A power-line maintenance company that builds its own field equipment needs a self-propelled inspection robot for overhead conductors and earth wires. Today a lineman rides the wire or watches it through field glasses, and both miss damage. The crew will hoist the robot to the wire, hang it on from the side with gloved hands and send it along one span by radio. It never passes a tower.

It films the wire all round, checks the outer strands electrically and logs what it finds against distance. The line is dead and earthed, but neighbouring circuits can induce a charge, so exposed moving metal must share the wire's potential. If the supply fails on a slope, the robot must stay put and still be recoverable. A stop button must be in reach while it is being hung.

| Need | Target or limit |
|---|---|
| Volume | 10 a year |
| Wire | 10 mm stranded, loaded from one side, ends not free |
| Distance | 500 m out and back |
| Slope | 20 degrees, up and down |
| Speed | at least 12 m/min |
| Supply | 24 V, 2 hours at a mean 50 W |
| Cameras and wire sensor | up to 2.5 kg |
| Mass, complete | at most 25 kg |
| Size, with plugs and cable loops | 850 long, 500 wide, 600 mm high |
| Hoisting | one M8 eye, 450 N |
| Pictures | all round, at least every 25 mm |
| Distance log | steps of 1 mm or less |
| Obstacles | stops by itself for anything over 6 mm proud of the wire, and before marker balls, hangers and insulators |
| Weather | works in steady rain |

---

**What the wire asks**

1. **Load cases.** At 25 kg the robot weighs 245 N. On 20 degrees, 245 × sin 20 = 84 N pulls it downhill and 230 N presses it on the wire. Weight alone would need a friction coefficient of 84 / 230 = 0.365, too much to count on with wet rubber. Hoisting at 450 N is the worst case for the upper frame.

**Grip without a closed ring**

2. **Two driven wheels, 532 mm apart.** With one driven wheel, only half the pressure would do the pulling. Each wheel has its own motor, so no chain crosses the space for cameras and sensor.

3. **Sprung rollers under the wire.** Inboard of each wheel a roller pulls up with two springs. Each spring has a rate of 0.84 N/mm and is stretched 42 mm on a new tyre: 70 N less 11 N of slide weight leaves 59 N. The friction needed falls to 84 / (230 + 118) = 0.24. Heavier wheels wouldn't help, since their weight also pulls downhill in the same proportion. The rollers also stop the wheels from jumping off.

4. **Gates that swing down.** Each roller sits on an axle hinged at the rear and locked at the front by an 8 mm sprung pin. Open, it hangs behind the wire's way in, which leads under the front slides and up. A cam parks the slide 4 mm down so that the gate shuts with one hand. Lowered, the cam stops the slide 7.4 mm up when there is no wire, with the roller 3 mm clear of the wheel.

5. **One rod guides, one floats.** The front rod runs in two bronze bushes. The rear rod has 1 mm of play all round, so the welded rails needn't be parallel. Green leads bond the slides to the frame past the bushes, and the metal rollers touch the wire. The resistance through their greased bearings is still to be measured. Grease can insulate a turning bearing, so sprung carbon brushes must rub on the rollers and wheel shafts; how they are held is still to be worked out. It can insulate the sensor carrier's guide too, so a green lead bonds the carrier to its post.

**Drives**

6. **Wheel.** Two turned 6061 cheeks squeeze a 12 mm rubber ring into an 11 mm gap. The root is 100 mm across and the flanges 150, flared to guide the wire in.

7. **Torque.** Climbing takes 84 N × 0.05 m / 2 = 2.1 N m per wheel. A 30 W motor with a 60:1 hypoid head gives 0.095 × 60 × 0.72 = 4.1 N m, rated as 4, with a 7 N m peak. At 50 rpm a new tyre runs 15.7 m/min. At peak torque the 12 mm stub, counting only the 9.5 mm under its keyseat, sees 42 MPa. The brake closes without power and has a hand release.

8. **Support on both sides.** A cantilevered axle would twist its rail, so the stainless shaft runs in a hanger at the front and a motor plate at the rear. Self-aligning 2202 bearings forgive the welded frame. The gearhead rides on the shaft, kept from turning by a torque arm: 7 N m / 42 mm = 167 N into a rubber bush.

**A frame open at the front**

9. **Bridge.** Straight rails would run through the upper cameras, so they stop 84 mm from the middle and a bridge of 20 × 20 × 2 section passes above. If each half of the 450 N hung at its wheel, each bar would carry 225 × 266 / 2 = 30 N m. At its vent hole that is 44 MPa, under the roughly 65 MPa that welding leaves in 6063-T6. The cross beam at the eye sees 10 MPa.

10. **Batteries and box below the wire,** so that the robot hangs upright. They can hang only from the rear. The motors pull to the rear with 2.3 kg × 109 mm = 251 kg mm. The packs set only 2 × 27.5 = 55 against that, so a stainless ballast bar low at the front of each cage adds 1.5 × 126.5 = 190 for the pair. Each 10 N battery pack sits 155 mm in front of the rear leg, and each 7.4 N bar 254 mm. A single leg of 13 × 2.5 tube would bend at 19 MPa from these two alone, before any jolt. A second stay 59 mm in front turns most of this into push and pull, (10 × 155 + 7.4 × 254) / 59 = 58 N.

**Seeing and measuring**

11. **Cameras.** Two look down from front and rear, one up from the front. They trigger every 20 mm.

12. **Floating carrier.** An eddy-current coil rides on a linear guide behind printed ASA skids, with no metal but the wire within 14 mm. A 50 mm measuring roller with 500 pulses gives 157 / 500 = 0.31 mm a step. A passive roller doesn't slip under drive torque as a wheel does. A brush at the forward end sweeps off loose dirt.

13. **Obstacles.** An ultrasonic sensor at each end looks ahead. A laser switch looks down at the wire, 20 mm ahead of the wheel's foremost point, and trips at 4 mm proud, within 1. Stopping takes an estimated 13 mm. At each end more switches must watch the wire's flanks and underside; where they can sit and leave its way in free is still to be worked out. These switches, the carbon brushes and a fourth camera aren't in the model below yet, and all of them hold up its release.

**Supply and cables**

14. **Two packs, never joined.** Each is two sealed 12.8 V, 3 Ah lithium iron phosphate blocks with their own cell electronics, 2 kg in all. Lead blocks of that size need no electronics, but in two hours they yield about 75% of a nominal 144 Wh, less the reserve: 108 - 11 = 97 of the 100 needed. The lithium blocks take a charger of their own kind, and mustn't be charged in frost. The near pack drives; both feed the controls, and the far one keeps a reserve for radio and brakes. The controller counts the charge drawn, since the voltage hardly falls until a block is nearly empty. The stop button cuts the motors and closes the brakes. Whenever drive power is off, a relay on the board puts a 15 ohm resistor across each motor, or the robot would run away when its brakes are freed on a slope. On 20 degrees 2.1 / 60 = 0.035 N m turns each motor, which 0.7 A holds; through 15 ohm and about 4 of winding, that current flows at 13 m/min, before any loss in the gears.

15. **Leads** run down the rear legs, out of the wire's way. No side plug fits a socket of another kind. Obstacle sensors give 24 V while the way is clear, so a cut lead stops the robot.

**Making ten a year**

- Rails, bridge and bay: 6063-T6 stock, sawn, drilled and TIG welded in a jig. Turned sleeves keep bolts from crushing the sections.
- End frames: 6061 tube, bent soft at 30 mm radius, with sawn 6063 tube and bar; welded, then aged as one.
- Sheet pieces, box and lid: 5052-H32, laser cut, bent where needed.
- Hangers, motor plates, guide blocks, sliders: milled 6061.
- Ballast bars: 60 × 12 stainless steel, sawn, drilled and tapped.
- Tyres: the one moulded piece, in a simple two-part compression mould.
- Bought: gearmotors, bearings, linear guide, encoder, cameras, sensors, radio, plugs.

**Assembly and service**

1. Weld the upper frame; fit sleeves and eye.
2. Build each drive on the bench and bolt it between the rails from below.
3. Fit guide blocks, slides, rods and springs, then carrier and cameras.
4. Screw the ballast bars to the welded end frames and bolt these on, then the brush.
5. Test the box on the bench and screw it to the keels.
6. Strap in the batteries from the front; plug in.

A tyre change is bench work: the control box, that end frame and its roller slide come off first, then the drive drops out on four bolts.

**Check against the brief**

| Target | Verdict |
|---|---|
| 10 mm wire, side loading | Met by the model: with the gates open, the way in is about 48 mm high between the slides' green leads and the battery leads, and 55 wide between the lower camera and the rollers. Handling with gloves is to be tried |
| 500 m out and back | 64 min at 15.7 m/min; radio range to be tested |
| 20 degrees | Torque met, 2.1 of 4 N m; wet grip to be tested |
| 12 m/min | Met: 15.7 new, about 14 worn and dented |
| 2 h at 50 W | Met by calculation: the blocks yield about 90% of a nominal 154 Wh, less the reserve: 138 - 14 = 124 of 100. Only the near pack drives, but its 69 Wh exceed the 38 that the controls' 31 W leave for the motors; to be tested |
| 2.5 kg of instruments | Met, about 1.5 kg fitted |
| 25 kg | To be weighed: 19 kg budgeted, pieces add up to an estimated 21 |
| 850 × 500 × 600 mm | Met: about 758 × 440 × 540 |
| M8 eye, 450 N | Met by calculation, 44 MPa at worst; proof test to follow |
| Pictures every 25 mm | Met, 20 mm |
| Pictures all round | Missed: a strip about 30 degrees wide, under the wire toward the rear, is hidden. A second run with the robot turned end for end covers it. A fourth camera must look up from the rear, for about 0.3 kg; its mount is still to be worked out, since the motors fill the place opposite the present arm |
| 1 mm log | Met, 0.31 mm |
| Stays put without supply, can be recovered | To be tested; the brakes close by themselves, and the reserve or a hand release frees them. Freed on a slope, it runs down at about 13 m/min at most by calculation, against the braking resistors, which slow a tow too |
| Stop button in reach | Met: on the box's front, the side from which the wire is loaded |
| Moving metal at the wire's potential | Missed: without the carbon brushes it isn't assured through the greased bearings. To be tested with them fitted, and the carrier's lead with them |
| Stops for obstacles | Missed at the flanks and below: the laser sees only the wire's upper side. The rest is to be tested |
| Rain | To be tested; boots keep the rain off the batteries' terminals, but the wheel bearings have only their own lips. No sealing is specified yet for the gearmotors, the distance encoder and the rollers' bearings: they must be ordered sealed or get covers |

Other weak spots: the coil reads only the outer strands, and the robot has no feet. The coil is also open below, so whether it finds a broken strand on the wire's underside must be tried on a damaged length before release. A drop of more than an estimated 70 mm on a hard floor may bend the end frames; rubber feet or a carrying cradle must prevent that, and neither is drawn so far.

design.py (build123d, millimetres) builds the pieces and their assembly, and ends with product, the parts list, where each made piece names the folder of its shop programs. Its other words: bodies: what moves as one, the first standing still; joins: how the copies of a body hold; joints: a tree, each at 0 in the pose drawn; stops: copies that meet at the end of a range; couples: gears, screws, belts and cables; springs: their two ends; cables: drawn only; order: each copy with the way it comes from, and how far; show: about six seconds of the product at work; stands: false if it is held, hung or bolted down; mounted: what a wall, door or bench holds; yearly: how many are made in a year; spec: the ratings, loads, sizes and flows of such a product; drives: what moves each axis; tools: tool points with their payload. Part 1 of 4:

FILE: design.py
"""Self-propelled overhead wire inspection robot. X runs along the wire toward the brush; the wire is loaded from the front, -Y."""
import math

from build123d import *


X, Y, Z = Vector(1, 0, 0), Vector(0, 1, 0), Vector(0, 0, 1)
CUT = Mode.SUBTRACT
ENDS = SIDES = (1, -1)
CORNERS = [(e, s) for e in ENDS for s in (-1, 1)]  # near front, near rear, far front, far rear
PITCH = {3: 0.5, 4: 0.7, 5: 0.8, 6: 1, 8: 1.25, 16: 1.5}
CLEAR = {3: 3.4, 4: 4.5, 5: 5.5, 6: 6.6, 8: 9}
CLINCH_HOLE = {3: 4.2, 4: 5.4}
LEAD_IN = 0.5
VENT = 4

# The wire
WIRE_D, WIRE_Z, WIRE_FROM, WIRE_TO = 10, 330, -760, 640
TRAVEL = 200

# Upper frame: welded box sections. The rails stop short of the middle, where the cameras sit.
RAIL_W, RAIL_H, WALL = 20, 25, 2
RAIL_Y, RAIL_TOP, RAIL_FROM, RAIL_TO = 85, 445, 84, 341
RAIL_IN, RAIL_OUT = RAIL_Y - RAIL_W / 2, RAIL_Y + RAIL_W / 2
RAIL_Z, RAIL_UNDER = RAIL_TOP - RAIL_H / 2, RAIL_TOP - RAIL_H
RAIL_VENT_X = 324
RAIL_SLEEVE, CROSS_SLEEVE, EYE_SLEEVE, SLEEVE_PLAY = 10, 8, 12, 0.06  # they keep the bolts from crushing the sections
GUIDE_SLEEVE_BORE = 5.2  # close on the guide screws, so that a guide block stands upright within 0.4 degrees
CROSS_W, CROSS_L, CROSS_BOLT_X, CROSS_BOLTS = 25, 239, 352, (-37, 37, 110)
BRIDGE_TOP, BRIDGE_X = 500, RAIL_FROM + RAIL_W
BEAM_W, EYE_X = 60, -12
GUSSET_L, GUSSET_HIGH, GUSSET_LOW, GUSSET_T, GUSSET_Y = 105, 30, 8, 4, 88
BAY_X, BAY_Y, BAY_FOOT, FOOT_H = 108, 141, 363, 15
SHELF_T, SHELF_IN, SHELF_OUT, SHELF_SCREWS = 3, 78, 128, (86, 108)

# Drive wheels
WHEEL_X, WHEEL_D, WHEEL_W, ROOT_D = 266, 150, 54, 100
AXLE_Z = WIRE_Z + (WIRE_D + ROOT_D) / 2
RIM_W, RIM_T, WEB, DISH_D, DISH_DEPTH = 8, 3, 8.5, 96, 5
TYRE_BORE, TYRE_T, TYRE_GAP = 80, 12, 11
CHEEK_BOLT_R, CHEEK_BOLTS = 28, 4
SEAT_D, STUB_D = 17, 12  # the shaft in the wheel and in the gearhead
WHEEL_KEY, MOTOR_KEY, KEYWAY, MOTOR_KEYWAY = (5, 16, 3), (4, 20, 2.5), 10.8, 7.8  # DIN 6885 keys: width, length, depth in the shaft
# The wheels' bearings align themselves by 1.5 degrees, twice what the welded rails may twist.
WHEEL_BEARING, ROLLER_BEARING = (15, 21, 35, 14), (12, 17.1, 28, 8)  # 2202-2RS and 6001: bore, inner ring, outside, width
PRESS, SLIP = 0.01, 0.03
HANGER_L, HANGER_IN, HANGER_LUG, HANGER_R, HANGER_EYE, HANGER_BOLT = 72, 43, 16, 26, 28, 24
POCKET_L, POCKET_H, POCKET_R, POCKET_FLOOR = 32, 18, 4, 4  # lightens hanger and motor plate behind the rail
CAP_T, CAP_PCD = 2, 44
PLATE_T, TAIL_R, TORQUE_DROP, TORQUE_T, TORQUE_R = 14, 13, 42, 4, 28
TORQUE_BUSH = (6, 16, 14, 22)  # rubber-metal bush: bore, outside, length outside and inside; 170 N at peak torque
COLLAR_D, COLLAR_L, NECK_D, SPACER_D = 22, 3, 18, 20
MOTOR_D, MOTOR_PCD, QUILL_D, QUILL_BORE_L = 52, 45, 20, 40  # face and hollow shaft of a 52 mm gearhead
GEAR_Y = RAIL_IN + (TORQUE_BUSH[3] - PLATE_T) / 2 + TORQUE_T
MOTOR_L, LEAD_X, LEAD_Y = 144, 112, 55  # the motor lies along the rail, inside the guards
GUARD_W, GUARD_L = 40, 76
STRIP_T, STRIP_H = 3, 24

# Pinch units: two sprung sliders, joined by an arch over the wire and by a gate under it
ROD_X, ROD_Y, ROD_D, ROD_L, ROD_HEAD, PINCH_DROP = 170, 63, 10, 120, 16, 25
GUIDE_W, GUIDE_IN, GUIDE_TOP, GUIDE_FOOT, GUIDE_SCREW = 26, 46, 482, 368, 20
EAR_W, EAR_T, EAR_TOP, EAR_HOLE_Z = 56, 10, 464, 455
# The front rod guides the slide in two bushes; the rear rod floats by 1 in a single wide bush, so the two rails needn't be parallel.
BUSH_D, BUSH_L, BUSH_OVER, FLOAT, HEAD_BORE = 14, 15, 0.04, 1, 19
SLIDER_TOP, SLIDER_W, SLIDER_BACK, SLIDER_L = 350, 34, 13, 40
ROLLER_OFF, ROLLER_D, ROLLER_ROOT, ROLLER_W, ROLLER_RIM, ROLLER_SEAT, ROLLER_BORE = 14, 66, 44, 60, 4, 8, 22
ROLLER_DISH, ROLLER_HUB = 56, 46
ROLLER_X, ROLLER_Z = ROD_X + ROLLER_OFF, WIRE_Z - (WIRE_D + ROLLER_ROOT) / 2
SLIDER_FOOT, SLIDER_NOSE = ROLLER_Z - 12, SLIDER_L - SLIDER_BACK
GATE_D, GATE_TAIL, TONGUE_W, TONGUE_L, GATE_OPEN = 16, 14, 10, 37, 90  # open, the gate hangs behind the wire's way in
GATE_PIN, PIN_HOLE, STOP_RISE = 6, 5.97, 11.5
STOP_OFF = (GATE_D + GATE_PIN) / 2
TIP_D, TIP_NECK, TIP_THREAD, TIP_GAP, TIP_BORE = 28, 18, 12, 1, 8.5
TIP_FACE, TIP_RAMP, ENTRY_L, ENTRY_ANGLE = 11, 35, 2, 15  # the ramp pushes the pin back, and the entry cone lets it snap home
PLUNGER_D, PLUNGER_THREAD, PLUNGER_L, PLUNGER_HEX, PLUNGER_STROKE, PLUNGER_NOSE = 8, 16, 14, 8, 8, 2  # index plunger M16 x 1.5 with a threaded rod
LATCH_Y, TIP_L = ROD_Y + PLUNGER_L / 2, ROD_Y - PLUNGER_L / 2 - TIP_GAP - ROLLER_HUB / 2
HANDLE_D, HANDLE_L, HANDLE_THREAD = 14, 52, 12
# The handle is jammed against a thin nut that stands clear of the barrel. The rod's thread ends short of the barrel too, so no tightening draws the pin.
ROD_PLAIN, HANDLE_GAP, HANDLE_NUT = 1, 3, 4
HANDLE_SEAT = PLUNGER_HEX + HANDLE_GAP + HANDLE_NUT
GRIP_D, GRIP_L, GRIP_BORE, GRIP_Z = 12, 50, 7.5, ROLLER_Z + 25
# The grip is the handle of a cam. Raised, it pushes the slide down from the guide block's foot and stays there, past centre.
CAM_X, CAM_T, CAM_PLAY, CAM_PIN_L, CAM_OFF, CAM_Z = 11.5, 10, 0.2, 20, 8, 342
CAM_REACH, CAM_NOSE, CAM_HUB, CAM_FRONT, CAM_THROW, CAM_PAST = 25, 5, 7, 32, 65, 8
CAM_FOOT, CAM_FLAT = GRIP_Z - GRIP_D / 2, CAM_REACH * math.cos(math.radians(CAM_PAST)) + CAM_NOSE
PINCH_PARK = CAM_Z + CAM_REACH + CAM_NOSE - GUIDE_FOOT  # the cam's stroke; it settles 0.2 back as it passes centre
# The roller follows the wire up by 7.4: 2 for the dent in a new tyre, 3 for wear, and the tyres are renewed when the gap over the lowered cam is down to 2.
PINCH_RISE = GUIDE_FOOT - CAM_Z - CAM_NOSE - CAM_REACH * math.cos(math.radians(CAM_THROW - CAM_PAST))  # off the wire the lowered cam stops the slide, with the roller 3 clear of the wheel
FORK_STEP_X, FORK_STEP_Z = 8, 328
BOND_X, BOND_HIGH, BOND_LOW, EYELET_T, EYELET_L = 9, 385, 318, 0.8, 12  # where the green lead's ring lugs are screwed on
ARCH_T, ARCH_TOP, ARCH_BAR, ARCH_W, ARCH_SCREW_Z, ARCH_SCREW = 5, 400, 22, 44, 322, 10
# The springs are soft and far stretched: net of the slide's weight they pinch with 59 N on a new tyre and 54 N on a worn one.
SPRING_Y, SPRING_D, SPRING_WIRE, SPRING_LOW, SPRING_HIGH, SPRING_FREE, SPRING_COILS, POST_NECK = 38, 14, 1.6, 340, 470, 81, 36, 5

# Sensor carrier: floats on the wire by its measuring roller
POST_A, POST_X, POST_Y, POST_FOOT = 16, 10, 33, 376
POST_BOND, PLATE_BOND = 403, (72, 405)  # the carrier's green lead runs from the post's side to the plate's rear face
LOCK_BAR_TO, LOCK_BAR_Y, LOCK_BAR_H, KNOB_X, KNOB_Z = 86, 13.5, 32, 64, 477
LOCK_SLOT, KEYHOLE, KNOB_HUB, DROOP = 9, 15, 12, 3  # the carrier clears lock bar, knob and stud by 1.5 all round
TRACK_FOOT, TRACK_L, TRACK_PITCH, CARRIAGE_Z, CARRIAGE_HOLES = 378, 75, 25, 402, (20, 15)  # MGN12 miniature guide
CARRIER_Y, CARRIER_T, CARRIER_TO, CARRIER_LIFT, DECK_Z, DECK_T = 12, 3, 149, 25, 430, 2
FLANGE_FROM, FLANGE_Y, TAB_W = 80, -22, 24
CARRIER_PARK = CARRIER_LIFT - (KEYHOLE - 6) / 2  # here the knob's hub screws in through the keyhole, and the carrier hangs on it
DECK_FROM, DECK_FRONT, DECK_REAR = 30, -32, 52
METER_X, METER_D, METER_W, METER_SCREW_Y, METER_CORE = 110, 50, 14, -4.5, 18
ENCODER_PCD, ENCODER_PILOT, ENCODER_SHAFT, ENCODER_REACH = 28, 20, 6, 20  # face of a 38 mm encoder
METER_Z, METER_FRONT = WIRE_Z + (WIRE_D + METER_D) / 2, CARRIER_Y - ENCODER_REACH
HEAD_X, HEAD_L, HEAD_W, HEAD_Z, HEAD_ROOF, HEAD_SCREW_Z, HEAD_SCREW = 46, 76, 46, 324, 346, 361, 9
SKID_R, FLARE_L, FLARE = 12.5, 19, 20  # the saddle's skids run 1.5 over the wire, and their flared ends ride up anything to 8 proud
COIL_R, COIL_L, COIL_SUNK, COIL_LEAD_Z = 15, 28, 0.3, 330  # the coil's wear face lies behind the skids
AMP_X, AMP_D, AMP_FROM, AMP_TO, BAND_Y, BAND_SCREW, BAND_T = 114, 40, -22, 68, -10, 28, 1.5

# Cameras
CAMERA_X, CAMERA_L, CAMERA_IN, CAMERA_OUT, CAMERA_FOOT, CAMERA_TOP = -24, 96, 56, 120, 368, 450
CLAMP_X, CLAMP_Y, CLAMP_L, CLAMP_W, CLAMP_H, CLAMP_SCREW = 50, 112, 32, 30, 45, 9
TRUNNION_Y, TRUNNION_Z, TRUNNION_D, TRUNNION_L = 110, 384, 14, 43
ARM_X, ARM_T, ARM_OUT, ARM_BACK, ARM_IN, ARM_FOOT, ARM_TOE = 128, 20, -120, -90, -52, 312, 12
ARM_SCREW, ARM_SCREW_Y, LUG_L, LUG_T = 5, -110, 32, 6
ARM_POCKET, ARM_POCKET_DEPTH, SHELF_WINDOW = (-86, -56, 352, 414), 16, (-70, 24, 88, 118)
LOW_CAMERA_Y, LOW_CAMERA_Z, ARM_SUNK = -62, 338, 8
CAMERA_SEAM, LOW_CAMERA_SEAMS, SEAM_W, CATCH_X = 440, (-14, 6), 0.8, 22
TRIPOD_D, TRIPOD_PITCH = 6.35, 1.27  # 1/4-20 camera thread
OUTLET_L, OUTLET_Y, OUTLET_Z, LINK_Z, LOW_OUTLET_X, AMP_OUTLET_Y = 12, 76, 404, 430, -30, 59  # the units' moulded lead outlets

# End frames: guard hoop and battery cage of round tube
TUBE_D, TUBE_WALL, BEND_R, COPE = 13, 1.5, 30, 4.5
HEAVY_WALL = 2.5  # rear legs, rear stays and keels, which carry the lower deck
DOUBLER_W, DOUBLER_T, DOUBLER_FROM, DOUBLER_TO = 12, 6, 350, 410  # welded to each rear leg, it makes good the bolt holes and seats the nuts
BEAD_D, BEAD_L = 15, 4  # the tubes' butt seams lie in a welded collar
LEAD_D, THIN_LEAD, TIE_ZS = 5, 3, (126, 172, 275)
TIED = [(-9, 0, LEAD_D), (-7.5, 5, LEAD_D), (-8.5, -4, THIN_LEAD), (-11.5, -3.2, THIN_LEAD)]  # four cables lie against each rear leg: x, y, diameter
HOOP_X, HOOP_Y, HOOP_TOP, HOOK_Z, STAY_Y, STAY_TOP = 360, 127, 497, 299, -68, 412
CAGE_TOP, CAGE_FOOT, CAGE_X, SEAM_Y = 150, 9, 178, -20
CAGE_POSTS, KEELS, KEEL_FROM, TIE_Y = (-78, 48), (-56, 62), 86, -13
FLAT_H, FLAT_T, FLAT_Z, CROSS_FLAT_Z = 25, 3, 94, 102
BALLAST_X, BALLAST_L, BALLAST_H, BALLAST_T, BALLAST_SCREW = 283.5, 134, 60, 12, 45  # weighs against the motors at the rear
BAR_STRIP_L, BAR_STRIP_SCREW = 42, 15
# Each rear cage post goes on up as a stay, leans back clear of the wire's opening and is bolted to the end plate. Stay and leg carry the decks' offset
# as push and pull: at most 6.5 MPa standing and 8 hanging at the worst weld, which yields at over 20 g.
STAY_LEAN, STAY_DRAIN = 8, 25
LOOP_Y = HOOP_Y - TUBE_D - FLAT_T  # the front bar lies behind the hoop and before the loop
END_T, END_Y, END_OPEN, END_FOOT, END_LINTEL, END_FLANGE, END_BOLTS = 3, 138, 56, 366, 402, 117, (376, 400)
END_X = HOOP_X + TUBE_D / 2
# It is taught on the bare wire once the robot hangs, and trips at 4 proud, within 1: half of what the coil saddle rides over.
# A square shoulder of 5 pushes a pinch slide down with at most 95 N of the drives' rated 160.
LOOKOUT_T, LOOKOUT_L, LOOKOUT_Z, LOOKOUT_SCREW, LOOKOUT_TAB, LOOKOUT_TRIP = 11, 31, 401, 12.7, 394, 4
# An obstacle sensor at each end looks ahead between rear stay and leg. It trips 250 or more before a marker ball, hanger or insulator would meet the frame.
SONAR_D, SONAR_L, SONAR_HEAD, SONAR_RANGE, SONAR_LOBE = 18, 28, 7, 300, 60
SONAR_Y, SONAR_WEB_T, SONAR_WEB_H = (HOOP_Y - STAY_Y) / 2, 3, 32
BRUSH_TOP, BRUSH_L, ANGLE_W, ANGLE_H, ANGLE_T, BRUSH_OUT, BRUSH_BACK, BRUSH_SCREW = 414, 184, 30, 15, 3, 9.5, 8, 70

# Batteries
BATTERY = (113, 70, 85)  # YTX4L case
BATTERY_X, BATTERY_YS, TERMINAL_X, TERMINAL_Y, TERMINAL_H = 258, (-63, 8), 47, 25, 10
TRAY_T, TRAY_W, TRAY_LIP, TRAY_NOSE, TRAY_STOP_W, PAD_T, LINER_T = 1.5, 117, 28, 9, 40, 10, 3  # foam liners take up cases of 111 to 114
STRAP_W, STRAP_T = 16, 1.2
PACK_FUSE_Y, PACK_FUSE_L = -46, 30
DECK = CAGE_FOOT + TUBE_D / 2
BATTERY_Z = DECK + TRAY_T + PAD_T
BATTERY_TOP = BATTERY_Z + BATTERY[2]
STRAP_FRONT, STRAP_REAR = BATTERY_YS[0] - BATTERY[1] / 2, BATTERY_YS[1] + BATTERY[1] / 2
TRAY_TO, TRAY_STOP_Y = KEELS[1] + 2, STRAP_REAR + 1

# Control box; its heights count from the underside
BOX_L, BOX_W, BOX_H, BOX_T, LIP = 282, 260, 122, 1.5, 18
GASKET_T, GASKET_GAP, LID_SPACER, LID_INSET = 3, 2, 6, 10  # closed-cell foam, squeezed by a third down to the spacers
WALL_H, LID_Z = BOX_H - BOX_T, DECK + BOX_H + GASKET_GAP
LID_X, LID_Y = BOX_L / 2 - LID_INSET, BOX_W / 2 - LID_INSET
LID_SCREWS = [(x, s * LID_Y) for s in SIDES for x in (-LID_X, 0, LID_X)] + [(e * LID_X, 0) for e in ENDS]
PANE_L, PANE_W, PANE_Y, PANE_T, PANE_LAP = 132, 88, -66, 2, 12
BOX_BOLTS = [(e * x, y) for e in ENDS for y in KEELS for x in (96, 126)]
WELL_L, WELL_H, WELL_DEPTH, WELL_Z, BEZEL_W = 136, 54, 20, 56, 13
BEZEL_SCREWS = [(x * (WELL_L / 2 + 7), WELL_Z + s * (WELL_H / 2 + 7)) for s in SIDES for x in (-1, 0, 1)]
STOP_X, STOP_HOLE, MAIN_X, MAIN_HOLE, FUSE_X, FUSE_HOLE = -48, 16.2, -8, 12.2, 26, 12.7
SOCKET_X, SOCKET_Z, SOCKET_HOLE, SOCKET_SQUARE = 107, 54, 20, 23
SIDE_SOCKET_Y, DRIVE_SOCKET_Z, SIGNAL_SOCKET_Z, DRIVE_SOCKET_D, SIGNAL_SOCKET_D = 94, 94, 60, 16, 12
SMALL_SOCKET_YS, SMALL_SOCKET_Z, SMALL_SOCKET_D = (108, 80), 30, 8  # end sensor and obstacle sensor: each gland seals on one cable
BOARD_L, BOARD_W, BOARD_T, BOARD_R, BOARD_Y, STANDOFF = 170, 110, 1.6, 3, 36, 10
BOARD_HOLES = [(x, y) for x in (-80, 0, 80) for y in (-50, 50)]
BOARD_PLUGS = {"supply": (-20, -46), "stop": (-48, -46), "radio": (42, -46), "near drive": (74, 24), "sensor": (74, -18), "far drive": (-74, 24), "cameras": (-74, -18),
               "near way": (26, 48), "far way": (-26, 48)}
RADIO_Y, RADIO_EAR = -54, 47
ANTENNA_X, ANTENNA_Y, ANTENNA_D, ANTENNA_H, ANTENNA_STUD, RADIO_JACK = 20, -94, 46, 12, 12, (-29, -30, 11)  # under the floor, in sight of the ground


# ---------------------------------------------------------------- features

def outline(points, plane=Plane.XY):
    """A polygon of (u, v) corners; a third number rounds that corner."""
    with BuildSketch(plane) as sketch:
        Polygon(*[p[:2] for p in points], align=None)
        for u, v, r in (p for p in points if len(p) > 2):
            fillet(sketch.vertices().sort_by_distance((u, v, 0))[0], r)
    return sketch.sketch


def folded(line, t, plane):
    """The section of a sheet along its middle line, bent square at an inner radius of one thickness."""
    line = [Vector(*p) for p in line]
    normals = [Z.cross((b - a).normalized()) for a, b in zip(line, line[1:])]
    faces = []
    for side in SIDES:
        face = [tuple(line[0] + normals[0] * side * t / 2)[:2]]
        for p, a, b in zip(line[1:], normals, normals[1:]):
            face.append((*tuple(p + (a + b) * side * t / 2)[:2], t if a.cross(b).Z * side > 0 else 2 * t))
        faces += [*face, tuple(line[-1] + normals[-1] * side * t / 2)[:2]][::side]
    return outline(faces, plane)


def rounded(u0, u1, v0, v1, r, plane=Plane.XY):
    return outline([(u0, v0, r), (u1, v0, r), (u1, v1, r), (u0, v1, r)], plane)


def box_section(w, h, plane):
    with BuildSketch(plane) as sketch:
        Rectangle(w, h)
        Rectangle(w - 2 * WALL, h - 2 * WALL, mode=CUT)
    return sketch.sketch


def half_section(points):
    return outline(points, Plane.XZ)


def block(x0, x1, y0, y1, z0, z1, mode=Mode.ADD):
    with Locations(((x0 + x1) / 2, (y0 + y1) / 2, (z0 + z1) / 2)):
        Box(abs(x1 - x0), abs(y1 - y0), abs(z1 - z0), mode=mode)


def rod(d, start, way, length, mode=Mode.ADD):
    with Locations(Plane(start, z_dir=way)):
        Cylinder(d / 2, length, align=(Align.CENTER, Align.CENTER, Align.MIN), mode=mode)


def taper(d0, d1, start, way, length, mode=Mode.ADD):
    with Locations(Plane(start, z_dir=way)):
        Cone(d0 / 2, d1 / 2, length, align=(Align.CENTER, Align.CENTER, Align.MIN), mode=mode)


def hole(d, mouth, into, depth):
    rod(d, mouth, into, depth, CUT)


def through(d, point, way):
    hole(d, Vector(point) - way * 600, way, 1200)


def seat(d, mouth, into, depth):
    """A fitting bore with its lead-in."""
    hole(d, mouth, into, depth)
    taper(d + 2 * LEAD_IN, d, mouth, into, LEAD_IN, CUT)


def tapped(d, mouth, into, depth):
    """A blind thread, its core drilled three pitches deeper."""
    core, deep = d - PITCH[d], depth + 3 * PITCH[d]
    hole(d, mouth, into, depth)
    hole(core, mouth, into, deep)
    taper(core, 0, Vector(mouth) + into * deep, into, 0.3 * core, CUT)


def hexagon(af, z0, z1, mode=Mode.ADD):
    extrude(outline([polar(af / math.sqrt(3), 60 * k) for k in range(6)], Plane.XY.offset(z0)), z1 - z0, dir=Z, mode=mode)


def polar(r, degrees):
    return r * math.cos(math.radians(degrees)), r * math.sin(math.radians(degrees))


def circle_of(pcd, count, first):
    return [polar(pcd / 2, first + 360 * k / count) for k in range(count)]


def chamfered(r0, r1, z0, z1, c=LEAD_IN):
    """The half section of a sleeve with its outer edges broken."""
    return half_section([(r0, z0), (r1 - c, z0), (r1, z0 + c), (r1, z1 - c), (r1 - c, z1), (r0, z1)])


CHEEK_HOLES = circle_of(2 * CHEEK_BOLT_R, CHEEK_BOLTS, 45)
CAP_HOLES, MOTOR_HOLES, ENCODER_HOLES = circle_of(CAP_PCD, 3, 60), circle_of(MOTOR_PCD, 4, 45), circle_of(ENCODER_PCD, 3, 90)
TRACK_HOLES = [TRACK_FOOT + TRACK_PITCH * (k + 0.5) for k in range(TRACK_L // TRACK_PITCH)]
CARRIAGE_SCREWS = [(POST_X + e * CARRIAGE_HOLES[0] / 2, CARRIAGE_Z + s * CARRIAGE_HOLES[1] / 2) for e, s in CORNERS]
SOCKET_SCREWS = [(e * SOCKET_SQUARE / 2, s * SOCKET_SQUARE / 2) for e, s in CORNERS]
BRUSH_SCREWS = [BRUSH_TOP - BRUSH_L / 2 + k * BRUSH_SCREW for k in (-1, 1)]


# ---------------------------------------------------------------- upper frame

def make_half_rail():
    with BuildPart() as part:
        extrude(box_section(RAIL_W, RAIL_H, Plane.YZ.offset(RAIL_FROM)), RAIL_TO - RAIL_FROM)
        for k in SIDES:
            through(RAIL_SLEEVE, (ROD_X + k * GUIDE_SCREW, 0, 0), Y)
            through(RAIL_SLEEVE, (WHEEL_X + k * HANGER_BOLT, 0, 0), Y)
        through(VENT, (RAIL_VENT_X, 0, 0), Y)
    return part.part


def make_cross_member():
    with BuildPart() as part:
        extrude(box_section(CROSS_W, RAIL_H, Plane.XZ), CROSS_L / 2, both=True)
        for y in CROSS_BOLTS:
            through(CROSS_SLEEVE, (CROSS_BOLT_X - RAIL_TO - CROSS_W / 2, y, 0), Z)
    return part.part


def make_bridge_post():
    high = BRIDGE_TOP - RAIL_TOP
    with BuildPart() as part:
        extrude(box_section(RAIL_W, RAIL_W, Plane.XY), high)
        split(bisect_by=Plane((0, 0, high - RAIL_W / 2), z_dir=(1, 0, -1)))
    return part.part


def make_bridge_bar():
    with BuildPart() as part:
        extrude(box_section(RAIL_W, RAIL_W, Plane.YZ), BRIDGE_X, both=True)
        for e in ENDS:
            split(bisect_by=Plane((e * (BRIDGE_X - RAIL_W / 2), 0, 0), z_dir=(-e, 0, 1)))
        hole(VENT, (0, 0, 0), -Z, RAIL_W)
    return part.part


def make_cross_beam():
    with BuildPart() as part:
        extrude(box_section(BEAM_W, RAIL_W, Plane.XZ), RAIL_IN, both=True)
        through(EYE_SLEEVE, (0, 0, 0), Z)
    return part.part


def sleeve(bore, outside, length):
    with BuildPart() as part:
        revolve(chamfered(bore / 2, outside / 2, 0, length, 0.3), Axis.Z)
    return part.part


def make_rail_sleeve():
    return sleeve(CLEAR[6], RAIL_SLEEVE - SLEEVE_PLAY, RAIL_W)


def make_guide_sleeve():
    return sleeve(GUIDE_SLEEVE_BORE, RAIL_SLEEVE - SLEEVE_PLAY, RAIL_W)


def make_cross_sleeve():
    return sleeve(CLEAR[5], CROSS_SLEEVE - SLEEVE_PLAY, RAIL_H)


def make_eye_sleeve():
    return sleeve(CLEAR[8], EYE_SLEEVE - SLEEVE_PLAY, RAIL_W)


def make_gusset():
    with BuildPart() as part:
        extrude(outline([(0, 0), (GUSSET_L, 0), (GUSSET_L, GUSSET_LOW, 2), (0, GUSSET_HIGH)]), GUSSET_T)
    return part.part


def make_bay_bar():
    with BuildPart() as part:
        extrude(box_section(RAIL_W, RAIL_H, Plane.YZ), BAY_X - RAIL_W, both=True)
        hole(VENT, (0, 0, 0), -Z, RAIL_H)
    return part.part


def make_bay_arm():
    with BuildPart() as part:
        extrude(box_section(RAIL_W, RAIL_H, Plane.XZ), (BAY_Y - RAIL_OUT) / 2, both=True)
    return part.part


def make_bay_leg():
    high = RAIL_UNDER - BAY_FOOT - FOOT_H
    with BuildPart() as part:
        extrude(box_section(RAIL_W, RAIL_W, Plane.XY), high)
        hole(VENT, (0, 0, high / 2), -Y, RAIL_W)
    return part.part


def make_bay_foot():
    with BuildPart() as part:
        block(-RAIL_W / 2, RAIL_W / 2, RAIL_IN, BAY_Y, 0, FOOT_H)
        for y in SHELF_SCREWS:
            through(4, (0, y, 0), Z)
    return part.part


def make_camera_shelf():
    with BuildPart() as part:
        extrude(rounded(-BAY_X, BAY_X, SHELF_IN, SHELF_OUT, 3), SHELF_T)
        extrude(rounded(*SHELF_WINDOW, 6), SHELF_T, mode=CUT)
        for e in ENDS:
            for y in SHELF_SCREWS:
                through(CLEAR[4], (e * (BAY_X - RAIL_W / 2), y, 0), Z)
            through(CLEAR[4], (CLAMP_X + e * CLAMP_SCREW, CLAMP_Y, 0), Z)
    return part.part


def make_arm_lug():
    left = BAY_X - ARM_X
    with BuildPart() as part:
        extrude(outline([(left, -RAIL_OUT), (left, ARM_OUT), (left + LUG_L, ARM_OUT, 4), (left + LUG_L, -RAIL_OUT)]), LUG_T, dir=Z)
        for e in ENDS:
            through(CLEAR[4], (e * ARM_SCREW, ARM_SCREW_Y, 0), Z)
    return part.part


def make_sensor_post():
    with BuildPart() as part:
        block(-POST_A / 2, POST_A / 2, -POST_A / 2, POST_A / 2, POST_FOOT, BRIDGE_TOP - RAIL_W)
        for z in TRACK_HOLES:
            tapped(3, (0, -POST_A / 2, z), Y, 8)
        tapped(3, (POST_A / 2, 0, POST_BOND), -X, 6.5)
    return part.part


def make_lock_bar():
    with BuildPart() as part:
        block(EYE_X + BEAM_W / 2, LOCK_BAR_TO, 0, POST_A, -LOCK_BAR_H, 0)
        through(6, (KNOB_X, 0, KNOB_Z - BRIDGE_TOP), Y)
    return part.part


# ---------------------------------------------------------------- drive wheels; turned pieces have z along the axle, 0 at the wire

def make_wheel_cheek():
    bore, rim, side = SEAT_D / 2, WHEEL_D / 2, WHEEL_W / 2
    with BuildPart() as part:
        revolve(half_section([
            (bore + LEAD_IN, 0), (TYRE_BORE / 2 - LEAD_IN, 0), (TYRE_BORE / 2, LEAD_IN), (TYRE_BORE / 2, TYRE_GAP / 2), (ROOT_D / 2, TYRE_GAP / 2),
            (rim, side - RIM_T), (rim, side - LEAD_IN), (rim - LEAD_IN, side), (rim - RIM_W, side), (rim - RIM_W, side - DISH_DEPTH),
            (DISH_D / 2, WEB), (bore + LEAD_IN, WEB), (bore, WEB - LEAD_IN), (bore, LEAD_IN)]), Axis.Z)
        block(0, KEYWAY, -WHEEL_KEY[0] / 2, WHEEL_KEY[0] / 2, 0, WEB, CUT)
        for u, v in CHEEK_HOLES:
            through(CLEAR[5], (u, v, 0), Z)
    return part.part


def make_tyre():
    with BuildPart() as part:
        Cylinder(ROOT_D / 2, TYRE_T)
        through(TYRE_BORE, (0, 0, 0), Z)
    return part.part


SHAFT_FRONT = -HANGER_IN - WHEEL_BEARING[3] + 0.5
SHAFT_STEP, SHAFT_STUB = RAIL_IN - PLATE_T, GEAR_Y - 1
SHAFT_REAR = SHAFT_STUB + QUILL_BORE_L - 0.5
KEYSEATS = [(WHEEL_KEY, SEAT_D, 0), (MOTOR_KEY, STUB_D, SHAFT_STUB + 2 + MOTOR_KEY[1] / 2)]


def make_wheel_shaft():
    """One piece from the front bearing into the gearhead, which rides on its stub."""
    race, fit, stub, c = (WHEEL_BEARING[0] + PRESS) / 2, (SEAT_D - SLIP) / 2, (STUB_D - SLIP) / 2, LEAD_IN
    with BuildPart() as part:
        revolve(half_section([
            (0, SHAFT_FRONT), (race - c, SHAFT_FRONT), (race, SHAFT_FRONT + c), (race, 1 - HANGER_IN), (fit - c, 1 - HANGER_IN), (fit, 1 - HANGER_IN + c),
            (fit, WEB), (COLLAR_D / 2, WEB), (COLLAR_D / 2, WEB + COLLAR_L), (NECK_D / 2, WEB + COLLAR_L + 2), (NECK_D / 2, SHAFT_STEP), (race, SHAFT_STEP),
            (race, SHAFT_STUB - c), (race - c, SHAFT_STUB), (stub, SHAFT_STUB), (stub, SHAFT_REAR - c), (stub - c, SHAFT_REAR), (0, SHAFT_REAR)]), Axis.Z)
        tapped(6, (0, 0, SHAFT_FRONT), Z, 13)
        tapped(5, (0, 0, SHAFT_REAR), -Z, 11)
        for keyseat in KEYSEATS:
            extrude(key_outline(*keyseat), COLLAR_D, mode=CUT)
    return part.part


def key_outline(key, shaft, z):
    width, length, sunk = key
    with BuildSketch(Plane.YZ.offset(shaft / 2 - sunk)) as sketch:
        with Locations((0, z)):
            SlotOverall(length, width, rotation=90)
    return sketch.sketch


def make_wheel_spacer():
    return sleeve(SEAT_D + 0.25, SPACER_D, HANGER_IN - WEB)


def hanging_plate():
    """A plate as long as the hangers at the rail, which narrows to a round end about the axle."""
    top, under, r = RAIL_TOP - AXLE_Z, RAIL_UNDER - AXLE_Z, HANGER_R
    with BuildSketch() as sketch:
        Polygon((-HANGER_L / 2, top), (-HANGER_L / 2, under), (-r, under - 12), (-r, 0), (r, 0), (r, under - 12), (HANGER_L / 2, under), (HANGER_L / 2, top), align=None)
        Circle(r)
        fillet([v for v in sketch.vertices() if abs(v.Y - under + 12) < 0.01], 12)
    return sketch.sketch


def tail(r):
    """From a circle about the axle down to a round end about the torque bush."""
    lean = math.degrees(math.asin((r - TAIL_R) / TORQUE_DROP))
    (x0, y0), (x1, y1) = polar(r, -lean), polar(TAIL_R, -lean)
    with BuildSketch() as sketch:
        Circle(r)
        Polygon((-x0, y0), (-x1, y1 - TORQUE_DROP), (x1, y1 - TORQUE_DROP), (x0, y0), align=None)
        with Locations((0, -TORQUE_DROP)):
            Circle(TAIL_R)
    return sketch.sketch


POCKET = (-POCKET_L / 2, POCKET_L / 2, RAIL_Z - AXLE_Z - POCKET_H / 2, RAIL_Z - AXLE_Z + POCKET_H / 2)


def make_wheel_hanger():
    """z = 0 is the face toward the wheel."""
    deep = RAIL_IN - HANGER_IN
    with BuildPart() as part:
        extrude(hanging_plate(), HANGER_LUG)
        block(-HANGER_L / 2, HANGER_L / 2, RAIL_UNDER - AXLE_Z, RAIL_TOP - AXLE_Z, 0, deep)
        extrude(rounded(*POCKET, POCKET_R, Plane.XY.offset(POCKET_FLOOR)), deep, mode=CUT)
        seat(WHEEL_BEARING[2], (0, 0, 0), Z, WHEEL_BEARING[3])
        through(HANGER_EYE, (0, 0, 0), Z)
        for u, v in CAP_HOLES:
            tapped(3, (u, v, 0), Z, 8)
        through(3 - PITCH[3], (*CAP_HOLES[-1], 0), Z)  # the lowest is drilled through, and drains
        for e in ENDS:
            tapped(6, (e * HANGER_BOLT, RAIL_Z - AXLE_Z, deep), -Z, 14)
    return part.part


def make_bearing_cap():
    with BuildPart() as part:
        rod(2 * HANGER_R, (0, 0, 0), Z, CAP_T)
        through(HANGER_EYE, (0, 0, 0), Z)
        for u, v in CAP_HOLES:
            through(CLEAR[3], (u, v, 0), Z)
    return part.part


def make_motor_plate():
    """z = 0 is the face on the rail; the rear bearing floats in its bore."""
    with BuildPart() as part:
        extrude(hanging_plate(), PLATE_T)
        extrude(tail(HANGER_R), PLATE_T)
        extrude(rounded(*POCKET, POCKET_R), PLATE_T - POCKET_FLOOR, mode=CUT)
        seat(WHEEL_BEARING[2], (0, 0, PLATE_T), -Z, PLATE_T)
        seat(TORQUE_BUSH[1], (0, -TORQUE_DROP, PLATE_T), -Z, PLATE_T)
        for e in ENDS:
            through(6, (e * HANGER_BOLT, RAIL_Z - AXLE_Z, 0), Z)
    return part.part


def make_torque_arm():
    """It keeps the gearmotor from turning, and leaves it free to follow the shaft."""
    with BuildPart() as part:
        extrude(tail(TORQUE_R), TORQUE_T)
        through(QUILL_D + 6, (0, 0, 0), Z)
        through(CLEAR[6], (0, -TORQUE_DROP, 0), Z)
        for u, v in MOTOR_HOLES:
            through(CLEAR[5], (u, v, 0), Z)
    return part.part


def make_motor_guard():
    with BuildPart() as part:
        extrude(box_section(GUARD_W, RAIL_H, Plane.YZ), GUARD_L / 2, both=True)
        for e in ENDS:
            through(CLEAR[6], (e * HANGER_BOLT, 0, 0), Y)
            hole(12, (e * HANGER_BOLT, 0, 0), Y, GUARD_W)  # the bolt's head passes the outer wall
    return part.part


def bolt_strip(length, half_pitch, screw):
    with BuildPart() as part:
        extrude(rounded(-length / 2, length / 2, -STRIP_H / 2, STRIP_H / 2, 1), STRIP_T)
        for e in ENDS:
            through(CLEAR[screw], (e * half_pitch, 0, 0), Z)
    return part.part


def make_hanger_strip():
    return bolt_strip(HANGER_L, HANGER_BOLT, 6)


def make_guide_strip():
    return bolt_strip(EAR_W, GUIDE_SCREW, 5)


# ---------------------------------------------------------------- pinch units; blocks have their origin on the rod's axis

BUSH_TOP = SLIDER_TOP + ROD_L - PINCH_DROP


def make_guide_block():
    back = RAIL_IN - ROD_Y
    with BuildPart() as part:
        block(-GUIDE_W / 2, GUIDE_W / 2, GUIDE_IN - ROD_Y, back, GUIDE_FOOT, GUIDE_TOP)
        ear = [(GUIDE_W / 2, GUIDE_FOOT), (GUIDE_W / 2, RAIL_UNDER, 6), (EAR_W / 2, RAIL_UNDER, 4), (EAR_W / 2, EAR_TOP, 8), (GUIDE_W / 2, EAR_TOP, 6), (GUIDE_W / 2, GUIDE_TOP)]
        extrude(outline(ear + [(-p[0], *p[1:]) for p in ear[::-1]], Plane.XZ.offset(-back)), EAR_T, dir=-Y)
        hole(HEAD_BORE, (0, 0, BUSH_TOP), Z, GUIDE_TOP - BUSH_TOP)
        seat(BUSH_D, (0, 0, GUIDE_FOOT), Z, BUSH_TOP - GUIDE_FOOT)
        hole(4, (0, GUIDE_IN - ROD_Y, SPRING_HIGH), Y, ROD_Y - GUIDE_IN)
        for e in ENDS:
            tapped(3, (e * BOND_X, back, BOND_HIGH), -Y, 6.5)
            through(5, (e * GUIDE_SCREW, 0, RAIL_Z), Y)
            through(CLEAR[5], (e * GUIDE_SCREW, 0, EAR_HOLE_Z), Y)
    return part.part


def slider():
    """Alike to front and rear, so that the same block serves both ends."""
    block(-SLIDER_BACK, SLIDER_NOSE, -SLIDER_W / 2, SLIDER_W / 2, SLIDER_FOOT, SLIDER_TOP)
    tapped(8, (0, 0, SLIDER_TOP), -Z, 15)
    for s in SIDES:
        tapped(4, (0, s * SLIDER_W / 2, SPRING_LOW), -s * Y, 8.5)
        tapped(5, (-SLIDER_BACK, s * ARCH_SCREW, ARCH_SCREW_Z), X, 8.5)


LATCH_ROOF = ROLLER_Z + TIP_D / 2  # the shut gate's tip stops here, in line with the plunger
FORK_TOP = ROLLER_Z + math.ceil(math.hypot(GATE_TAIL, GATE_D / 2))


def make_latch_slider():
    """The cam's pin goes in the hole that is nearer the wire."""
    half = CAM_T / 2 + CAM_PLAY
    with BuildPart() as part:
        slider()
        block(CAM_X - half, CAM_X + half, -SLIDER_W, SLIDER_W, CAM_FOOT, SLIDER_TOP, CUT)
        for s in SIDES:
            block(-SLIDER_L, SLIDER_L, s * PLUNGER_L / 2, s * SLIDER_W, SLIDER_FOOT, LATCH_ROOF, CUT)
            seat(PIN_HOLE, (SLIDER_NOSE, s * CAM_OFF, CAM_Z), -X, SLIDER_NOSE - CAM_X)
        through(PLUNGER_THREAD, (ROLLER_OFF, 0, ROLLER_Z), Y)
        tapped(3, (SLIDER_NOSE, 0, BOND_LOW), -X, 6.5)
    return part.part


def make_lift_cam():
    """Lowered; the origin is its pivot. Raised, its nose has passed centre and its flat lies on the guide block."""
    foot, nose = CAM_FOOT - CAM_Z, polar(CAM_REACH, 90 + CAM_THROW - CAM_PAST)
    across, up = polar(1, 90 + CAM_THROW)
    crown = nose[1] + CAM_NOSE
    with BuildPart() as part:
        extrude(outline([(-CAM_FRONT, foot, 1), (-CAM_HUB, foot, 2), (CAM_HUB, -CAM_HUB / 2, 6), (CAM_HUB, CAM_HUB / 2, 6), (-CAM_HUB - CAM_NOSE, crown, CAM_NOSE),
                         ((CAM_FLAT - crown * up) / across, crown, CAM_NOSE), (-CAM_FRONT, (CAM_FLAT + CAM_FRONT * across) / up, 2)], Plane.YZ), CAM_T / 2, both=True)
        through(GATE_PIN + 0.1, (0, 0, 0), X)
        tapped(6, (0, -CAM_FRONT, GRIP_Z - CAM_Z), Y, 12)
    return part.part


def make_fork_slider():
    """The stop pin goes in the upper hole that is nearer the wire."""
    with BuildPart() as part:
        slider()
        block(ROLLER_OFF - TONGUE_W / 2 - 0.1, ROLLER_OFF + TONGUE_W / 2 + 0.1, -SLIDER_W, SLIDER_W, SLIDER_FOOT, FORK_TOP, CUT)
        block(FORK_STEP_X, SLIDER_L, -SLIDER_W, SLIDER_W, FORK_STEP_Z, SLIDER_TOP, CUT)
        for y, rise in ((0, 0), (-STOP_OFF, STOP_RISE), (STOP_OFF, STOP_RISE)):
            seat(PIN_HOLE, (SLIDER_NOSE, y, ROLLER_Z + rise), -X, SLIDER_L)
    return part.part


def make_arch():
    out, foot, inner = ROD_Y + SLIDER_W / 2, ARCH_SCREW_Z - 9, ARCH_W - ARCH_BAR
    half = [(inner, ARCH_TOP - ARCH_BAR, 10), (inner, SLIDER_TOP, 5), (GUIDE_IN, foot + 12, 5), (GUIDE_IN, foot, 3), (out, foot, 3), (out, SLIDER_TOP - 11, 5), (ARCH_W, SLIDER_TOP + 5, 5), (ARCH_W, ARCH_TOP, 14)]
    with BuildPart() as part:
        extrude(outline(half + [(-y, z, r) for y, z, r in half[::-1]]), ARCH_T, dir=Z)
        for s, k in CORNERS:
            through(CLEAR[5], (s * ROD_Y + k * ARCH_SCREW, ARCH_SCREW_Z, 0), Z)
    return part.part


AXLE_STEP = 0.5 - ROLLER_HUB / 2


def make_gate_axle():
    fit, tail, tip, c = (ROLLER_BEARING[0] - PRESS) / 2, ROD_Y + GATE_TAIL, AXLE_STEP - TIP_THREAD, LEAD_IN
    with BuildPart() as part:
        revolve(half_section([
            (0, tip), (3.2, tip), (4, tip + 0.8), (4, AXLE_STEP - 3), (3.1, AXLE_STEP - 3), (3.1, AXLE_STEP), (fit - c, AXLE_STEP), (fit, AXLE_STEP + c),
            (fit, ROLLER_HUB / 2), (GATE_D / 2, ROLLER_HUB / 2), (GATE_D / 2, tail), (0, tail)]), Axis.Z)
        for s in SIDES:
            block(-GATE_D, GATE_D, s * TONGUE_W / 2, s * GATE_D, tail - TONGUE_L, tail, CUT)
        through(GATE_PIN + 0.1, (0, 0, ROD_Y), Y)
    return part.part


def make_pinch_roller():
    side, hub, rim, cup, c = ROLLER_W / 2, ROLLER_HUB / 2, ROLLER_D / 2, ROLLER_BEARING[2] / 2 - PRESS, LEAD_IN
    half = [(ROLLER_ROOT / 2, ROLLER_SEAT / 2), (rim, side - ROLLER_RIM), (rim, side - c), (rim - c, side), (ROLLER_DISH / 2, side), (ROLLER_DISH / 2, hub),
            (cup + c, hub), (cup, hub - c), (cup, hub - ROLLER_BEARING[3]), (ROLLER_BORE / 2, hub - ROLLER_BEARING[3])]
    with BuildPart() as part:
        revolve(half_section(half + [(r, -z) for r, z in half[::-1]]), Axis.Z)
    return part.part


def make_roller_spacer():
    return sleeve(ROLLER_BEARING[0] + 0.1, GATE_D, ROLLER_HUB - 2 * ROLLER_BEARING[3])


TIP_LAND = TIP_L - (TIP_D - TIP_FACE) / 2 * math.tan(math.radians(TIP_RAMP))


def make_gate_tip():
    """It clamps the roller's inner rings; the plunger enters its far end, and a tommy bar the cross hole."""
    r, neck, shank, bore = TIP_D / 2, TIP_NECK / 2, GATE_D / 2, TIP_BORE / 2
    with BuildPart() as part:
        revolve(half_section([
            (4, 0), (shank - 0.3, 0), (shank, 0.3), (shank, 2), (neck, 2 + neck - shank), (neck, TIP_L / 2 - r + neck), (r, TIP_L / 2), (r, TIP_LAND), (TIP_FACE / 2, TIP_L),
            (bore + ENTRY_L * math.tan(math.radians(ENTRY_ANGLE)), TIP_L), (bore, TIP_L - ENTRY_L), (bore, TIP_L - PLUNGER_STROKE), (3.4, TIP_L - PLUNGER_STROKE), (3.4, TIP_THREAD + 2), (4, TIP_THREAD + 2)]), Axis.Z)
        through(4, (0, 0, TIP_L / 2 + 4), X)
    return part.part


def make_latch_handle():
    with BuildPart() as part:
        revolve(half_section([(0, 0), (HANDLE_D / 2 - 0.3, 0), (HANDLE_D / 2, 0.3), (HANDLE_D / 2, HANDLE_L - 1), (HANDLE_D / 2 - 1, HANDLE_L), (0, HANDLE_L)]), Axis.Z)
        tapped(8, (0, 0, 0), Z, HANDLE_THREAD + 3)
    return part.part


def make_slide_grip():
    return sleeve(GRIP_BORE, GRIP_D, GRIP_L)


def make_pinch_spring():
    with BuildPart() as part:
        rod(SPRING_D, (0, 0, 0), Z, SPRING_HIGH - SPRING_LOW - POST_NECK)
        through(SPRING_D - 2 * SPRING_WIRE, (0, 0, 0), Z)
    return part.part


# ---------------------------------------------------------------- sensor carrier

def make_carrier_plate():
    t, left, tab, shoulder = CARRIER_T, POST_X - 16, TAB_W / 2, DECK_Z - 4 * CARRIER_T
    low, head, foot = CARRIAGE_Z - 15, HEAD_SCREW_Z - 9, METER_Z - 21
    with BuildPart() as part:
        extrude(outline([
            (left, shoulder, 3), (left, low, 3), (HEAD_X - HEAD_SCREW - 7, low, 5), (HEAD_X - HEAD_SCREW - 7, head, 3), (METER_X - 30, head, 5), (METER_X - 18, foot, 5), (METER_X + 22, foot, 12),
            (CARRIER_TO, low, 12), (CARRIER_TO, DECK_Z - 2 * t), (FLANGE_FROM, DECK_Z - 2 * t), (FLANGE_FROM, shoulder, 1.5), (KNOB_X + tab, shoulder, 1.5),
            (KNOB_X + tab, KNOB_Z + 13, 6), (KNOB_X - tab, KNOB_Z + 13, 6), (KNOB_X - tab, shoulder, 3)], Plane.XZ), t, dir=-Y)
        extrude(folded([(-t / 2, shoulder + t), (-t / 2, DECK_Z - t / 2), (FLANGE_Y - CARRIER_Y, DECK_Z - t / 2)], t, Plane.YZ.offset(FLANGE_FROM)), CARRIER_TO - FLANGE_FROM, dir=X)
        with BuildSketch(Plane.XZ):  # the slot's ends stop the carrier on the knob's stud
            with Locations((KNOB_X, KNOB_Z + (DROOP - CARRIER_LIFT) / 2)):
                SlotOverall(CARRIER_LIFT + DROOP + 6, LOCK_SLOT, rotation=90)
        extrude(amount=t, mode=CUT)
        through(KEYHOLE, (KNOB_X, 0, KNOB_Z - CARRIER_PARK), Y)
        through(ENCODER_PILOT + 0.3, (METER_X, 0, METER_Z), Y)
        through(3, (PLATE_BOND[0], 0, PLATE_BOND[1]), Y)
        for x, z in CARRIAGE_SCREWS + [(METER_X + u, METER_Z + v) for u, v in ENCODER_HOLES]:
            through(CLEAR[3], (x, 0, z), Y)
        for e in ENDS:
            through(CLEAR[4], (HEAD_X + e * HEAD_SCREW, 0, HEAD_SCREW_Z), Y)
            through(CLEAR[4], (AMP_X + e * BAND_SCREW, BAND_Y - CARRIER_Y, DECK_Z), Z)
    return part.part


def make_carrier_deck():
    with BuildPart() as part:
        extrude(rounded(DECK_FROM, CARRIER_TO, DECK_FRONT, DECK_REAR, 5), DECK_T)
        extrude(rounded(KNOB_X - TAB_W / 2 - 1, KNOB_X + TAB_W / 2 + 1, CARRIER_Y - CARRIER_T - 1, CARRIER_Y + 1, 1), DECK_T, mode=CUT)
        for e in ENDS:
            through(CLEAR[4], (AMP_X + e * BAND_SCREW, BAND_Y, 0), Z)
    return part.part


def make_measuring_roller():
    """z = 0 is the end of the encoder's shaft. The tread is knurled; the set screw goes in through it, beside the wire's track."""
    screw = (0, 0, METER_SCREW_Y - METER_FRONT)
    with BuildPart() as part:
        revolve(chamfered(ENCODER_SHAFT / 2, METER_D / 2, 0, METER_W), Axis.Z)
        hole(3, screw, X, METER_D)
        hole(CLEAR[3], Vector(screw) + X * METER_CORE / 2, X, METER_D)
    return part.part


def coil_section(inner, play=0):
    """About x; its ends are bevelled, so that the saddle prints on end without supports."""
    r, half = COIL_R - play, COIL_L / 2 - play
    return outline([(-half - r + inner, inner), (half + r - inner, inner), (half, r), (-half, r)])


def make_coil_saddle():
    half, face, top, boss = HEAD_L / 2, CARRIER_Y - CARRIER_T, HEAD_SCREW_Z + 8 - HEAD_Z, HEAD_SCREW + 6
    roof, mouth = HEAD_ROOF - HEAD_Z, SKID_R + FLARE_L * math.tan(math.radians(FLARE))
    with BuildPart() as part:
        extrude(outline([(-HEAD_W / 2, 0), (HEAD_W / 2, 0), (HEAD_W / 2, roof, 14), (-HEAD_W / 2, roof, 14)], Plane.YZ), half, both=True)
        extrude(outline([(-half, roof), (half, roof), (boss, top), (-boss, top)], Plane.XZ), face, both=True)
        revolve(outline([(-half, 0), (half, 0), (half, mouth), (half - FLARE_L, SKID_R), (FLARE_L - half, SKID_R), (-half, mouth)]), Axis.X, mode=CUT)
        revolve(coil_section(SKID_R - 1), Axis.X, mode=CUT)
        hole(3, (0, 0, COIL_LEAD_Z - HEAD_Z), -Y, HEAD_W)
        for e in ENDS:
            through(CLEAR[4], (e * HEAD_SCREW, 0, HEAD_SCREW_Z - HEAD_Z), Y)
    return part.part


# ---------------------------------------------------------------- camera mounts

def make_camera_clamp():
    w = CLAMP_W / 2
    with BuildPart() as part:
        extrude(outline([(-w, 0), (w, 0), (w, CLAMP_H - 6), (w - 6, CLAMP_H), (-w, CLAMP_H, 2)], Plane.YZ), CLAMP_L / 2, both=True)
        through(TRUNNION_D, (0, TRUNNION_Y - CLAMP_Y, TRUNNION_Z - BAY_FOOT), X)
        hole(5, (0, w, TRUNNION_Z - BAY_FOOT), -Y, w)
        for e in ENDS:
            tapped(4, (e * CLAMP_SCREW, 0, 0), Z, 8.5)
    return part.part


def make_trunnion():
    return sleeve(CLEAR[6], TRUNNION_D - SLEEVE_PLAY, TRUNNION_L)

def make_camera_arm():
    toe = RAIL_UNDER - ARM_TOE
    with BuildPart() as part:
        extrude(outline([(ARM_OUT, RAIL_UNDER), (ARM_OUT, toe), (ARM_BACK, toe, 8), (ARM_BACK, ARM_FOOT, 2), (ARM_IN, ARM_FOOT, 2), (ARM_IN, RAIL_UNDER, 2)], Plane.YZ), ARM_T / 2, both=True)
        extrude(rounded(*ARM_POCKET, 6, Plane.YZ.offset(-ARM_T / 2)), ARM_POCKET_DEPTH, mode=CUT)
        through(CLEAR[6], (0, LOW_CAMERA_Y, LOW_CAMERA_Z), X)
        hole(11, (ARM_T / 2, LOW_CAMERA_Y, LOW_CAMERA_Z), -X, ARM_SUNK)
        for e in ENDS:
            through(4, (e * ARM_SCREW, ARM_SCREW_Y, 0), Z)
    return part.part


# ---------------------------------------------------------------- end frames; bent tubes lie in XY, x across the wire and y up

HOOK_PATH = [(STAY_Y - COPE, HOOK_Z), (-HOOP_Y, HOOK_Z), (-HOOP_Y, HOOP_TOP), (0, HOOP_TOP)]
BACK_PATH = [(0, HOOP_TOP), (HOOP_Y, HOOP_TOP), (HOOP_Y, CAGE_FOOT), (SEAM_Y, CAGE_FOOT)]
NOSE_PATH = [(SEAM_Y, CAGE_FOOT), (-HOOP_Y, CAGE_FOOT), (-HOOP_Y, CAGE_TOP), (HOOP_Y - COPE, CAGE_TOP)]
LOOP_PATH = [(KEELS[0] - COPE, CAGE_FOOT), (-LOOP_Y, CAGE_FOOT), (-LOOP_Y, CAGE_TOP), (KEELS[1], CAGE_TOP), (KEELS[1], CAGE_FOOT + COPE)]
STAY_WAY = polar(1, 90 - STAY_LEAN)
STAY_PATH = [(CAGE_POSTS[1] + COPE * STAY_WAY[0], CAGE_TOP + COPE * STAY_WAY[1]), (-STAY_Y, CAGE_TOP - (STAY_Y + CAGE_POSTS[1]) * STAY_WAY[1] / STAY_WAY[0]), (-STAY_Y, STAY_TOP)]


def tube_section(plane, wall):
    with BuildSketch(plane) as sketch:
        Circle(TUBE_D / 2)
        Circle(TUBE_D / 2 - wall, mode=CUT)
    return sketch.sketch


def bend_tube(points, wall=TUBE_WALL):
    with BuildLine(mode=Mode.PRIVATE) as path:
        FilletPolyline(*points, radius=BEND_R)
    sweep(tube_section(Plane((*points[0], 0), x_dir=Z, z_dir=Vector(*points[1]) - Vector(*points[0])), wall), path.wire())


def cope(point, way):
    """The fishmouth with which a tube's end sits on the tube that runs through point."""
    hole(TUBE_D, Vector(point) - way * TUBE_D, way, 2 * TUBE_D)


def cross_hole(d, point, way):
    hole(d, Vector(point) - way * TUBE_D, way, 2 * TUBE_D)


def make_hoop_hook():
    with BuildPart() as part:
        bend_tube(HOOK_PATH)
        cope((STAY_Y, HOOK_Z, 0), Y)
        for z in END_BOLTS:
            cross_hole(CLEAR[4], (-HOOP_Y, z, 0), Z)
    return part.part


def make_hoop_back():
    with BuildPart() as part:
        bend_tube(BACK_PATH, HEAVY_WALL)
        for z in END_BOLTS:
            cross_hole(CLEAR[4], (HOOP_Y, z, 0), Z)
    return part.part


def make_rear_stay():
    foot = Vector(CAGE_POSTS[1], CAGE_TOP)
    with BuildPart() as part:
        bend_tube(STAY_PATH, HEAVY_WALL)
        cope(foot, X)
        cross_hole(3, foot + Vector(STAY_WAY) * STAY_DRAIN, Z)
        for z in END_BOLTS:
            cross_hole(CLEAR[4], (-STAY_Y, z, 0), Z)
    return part.part
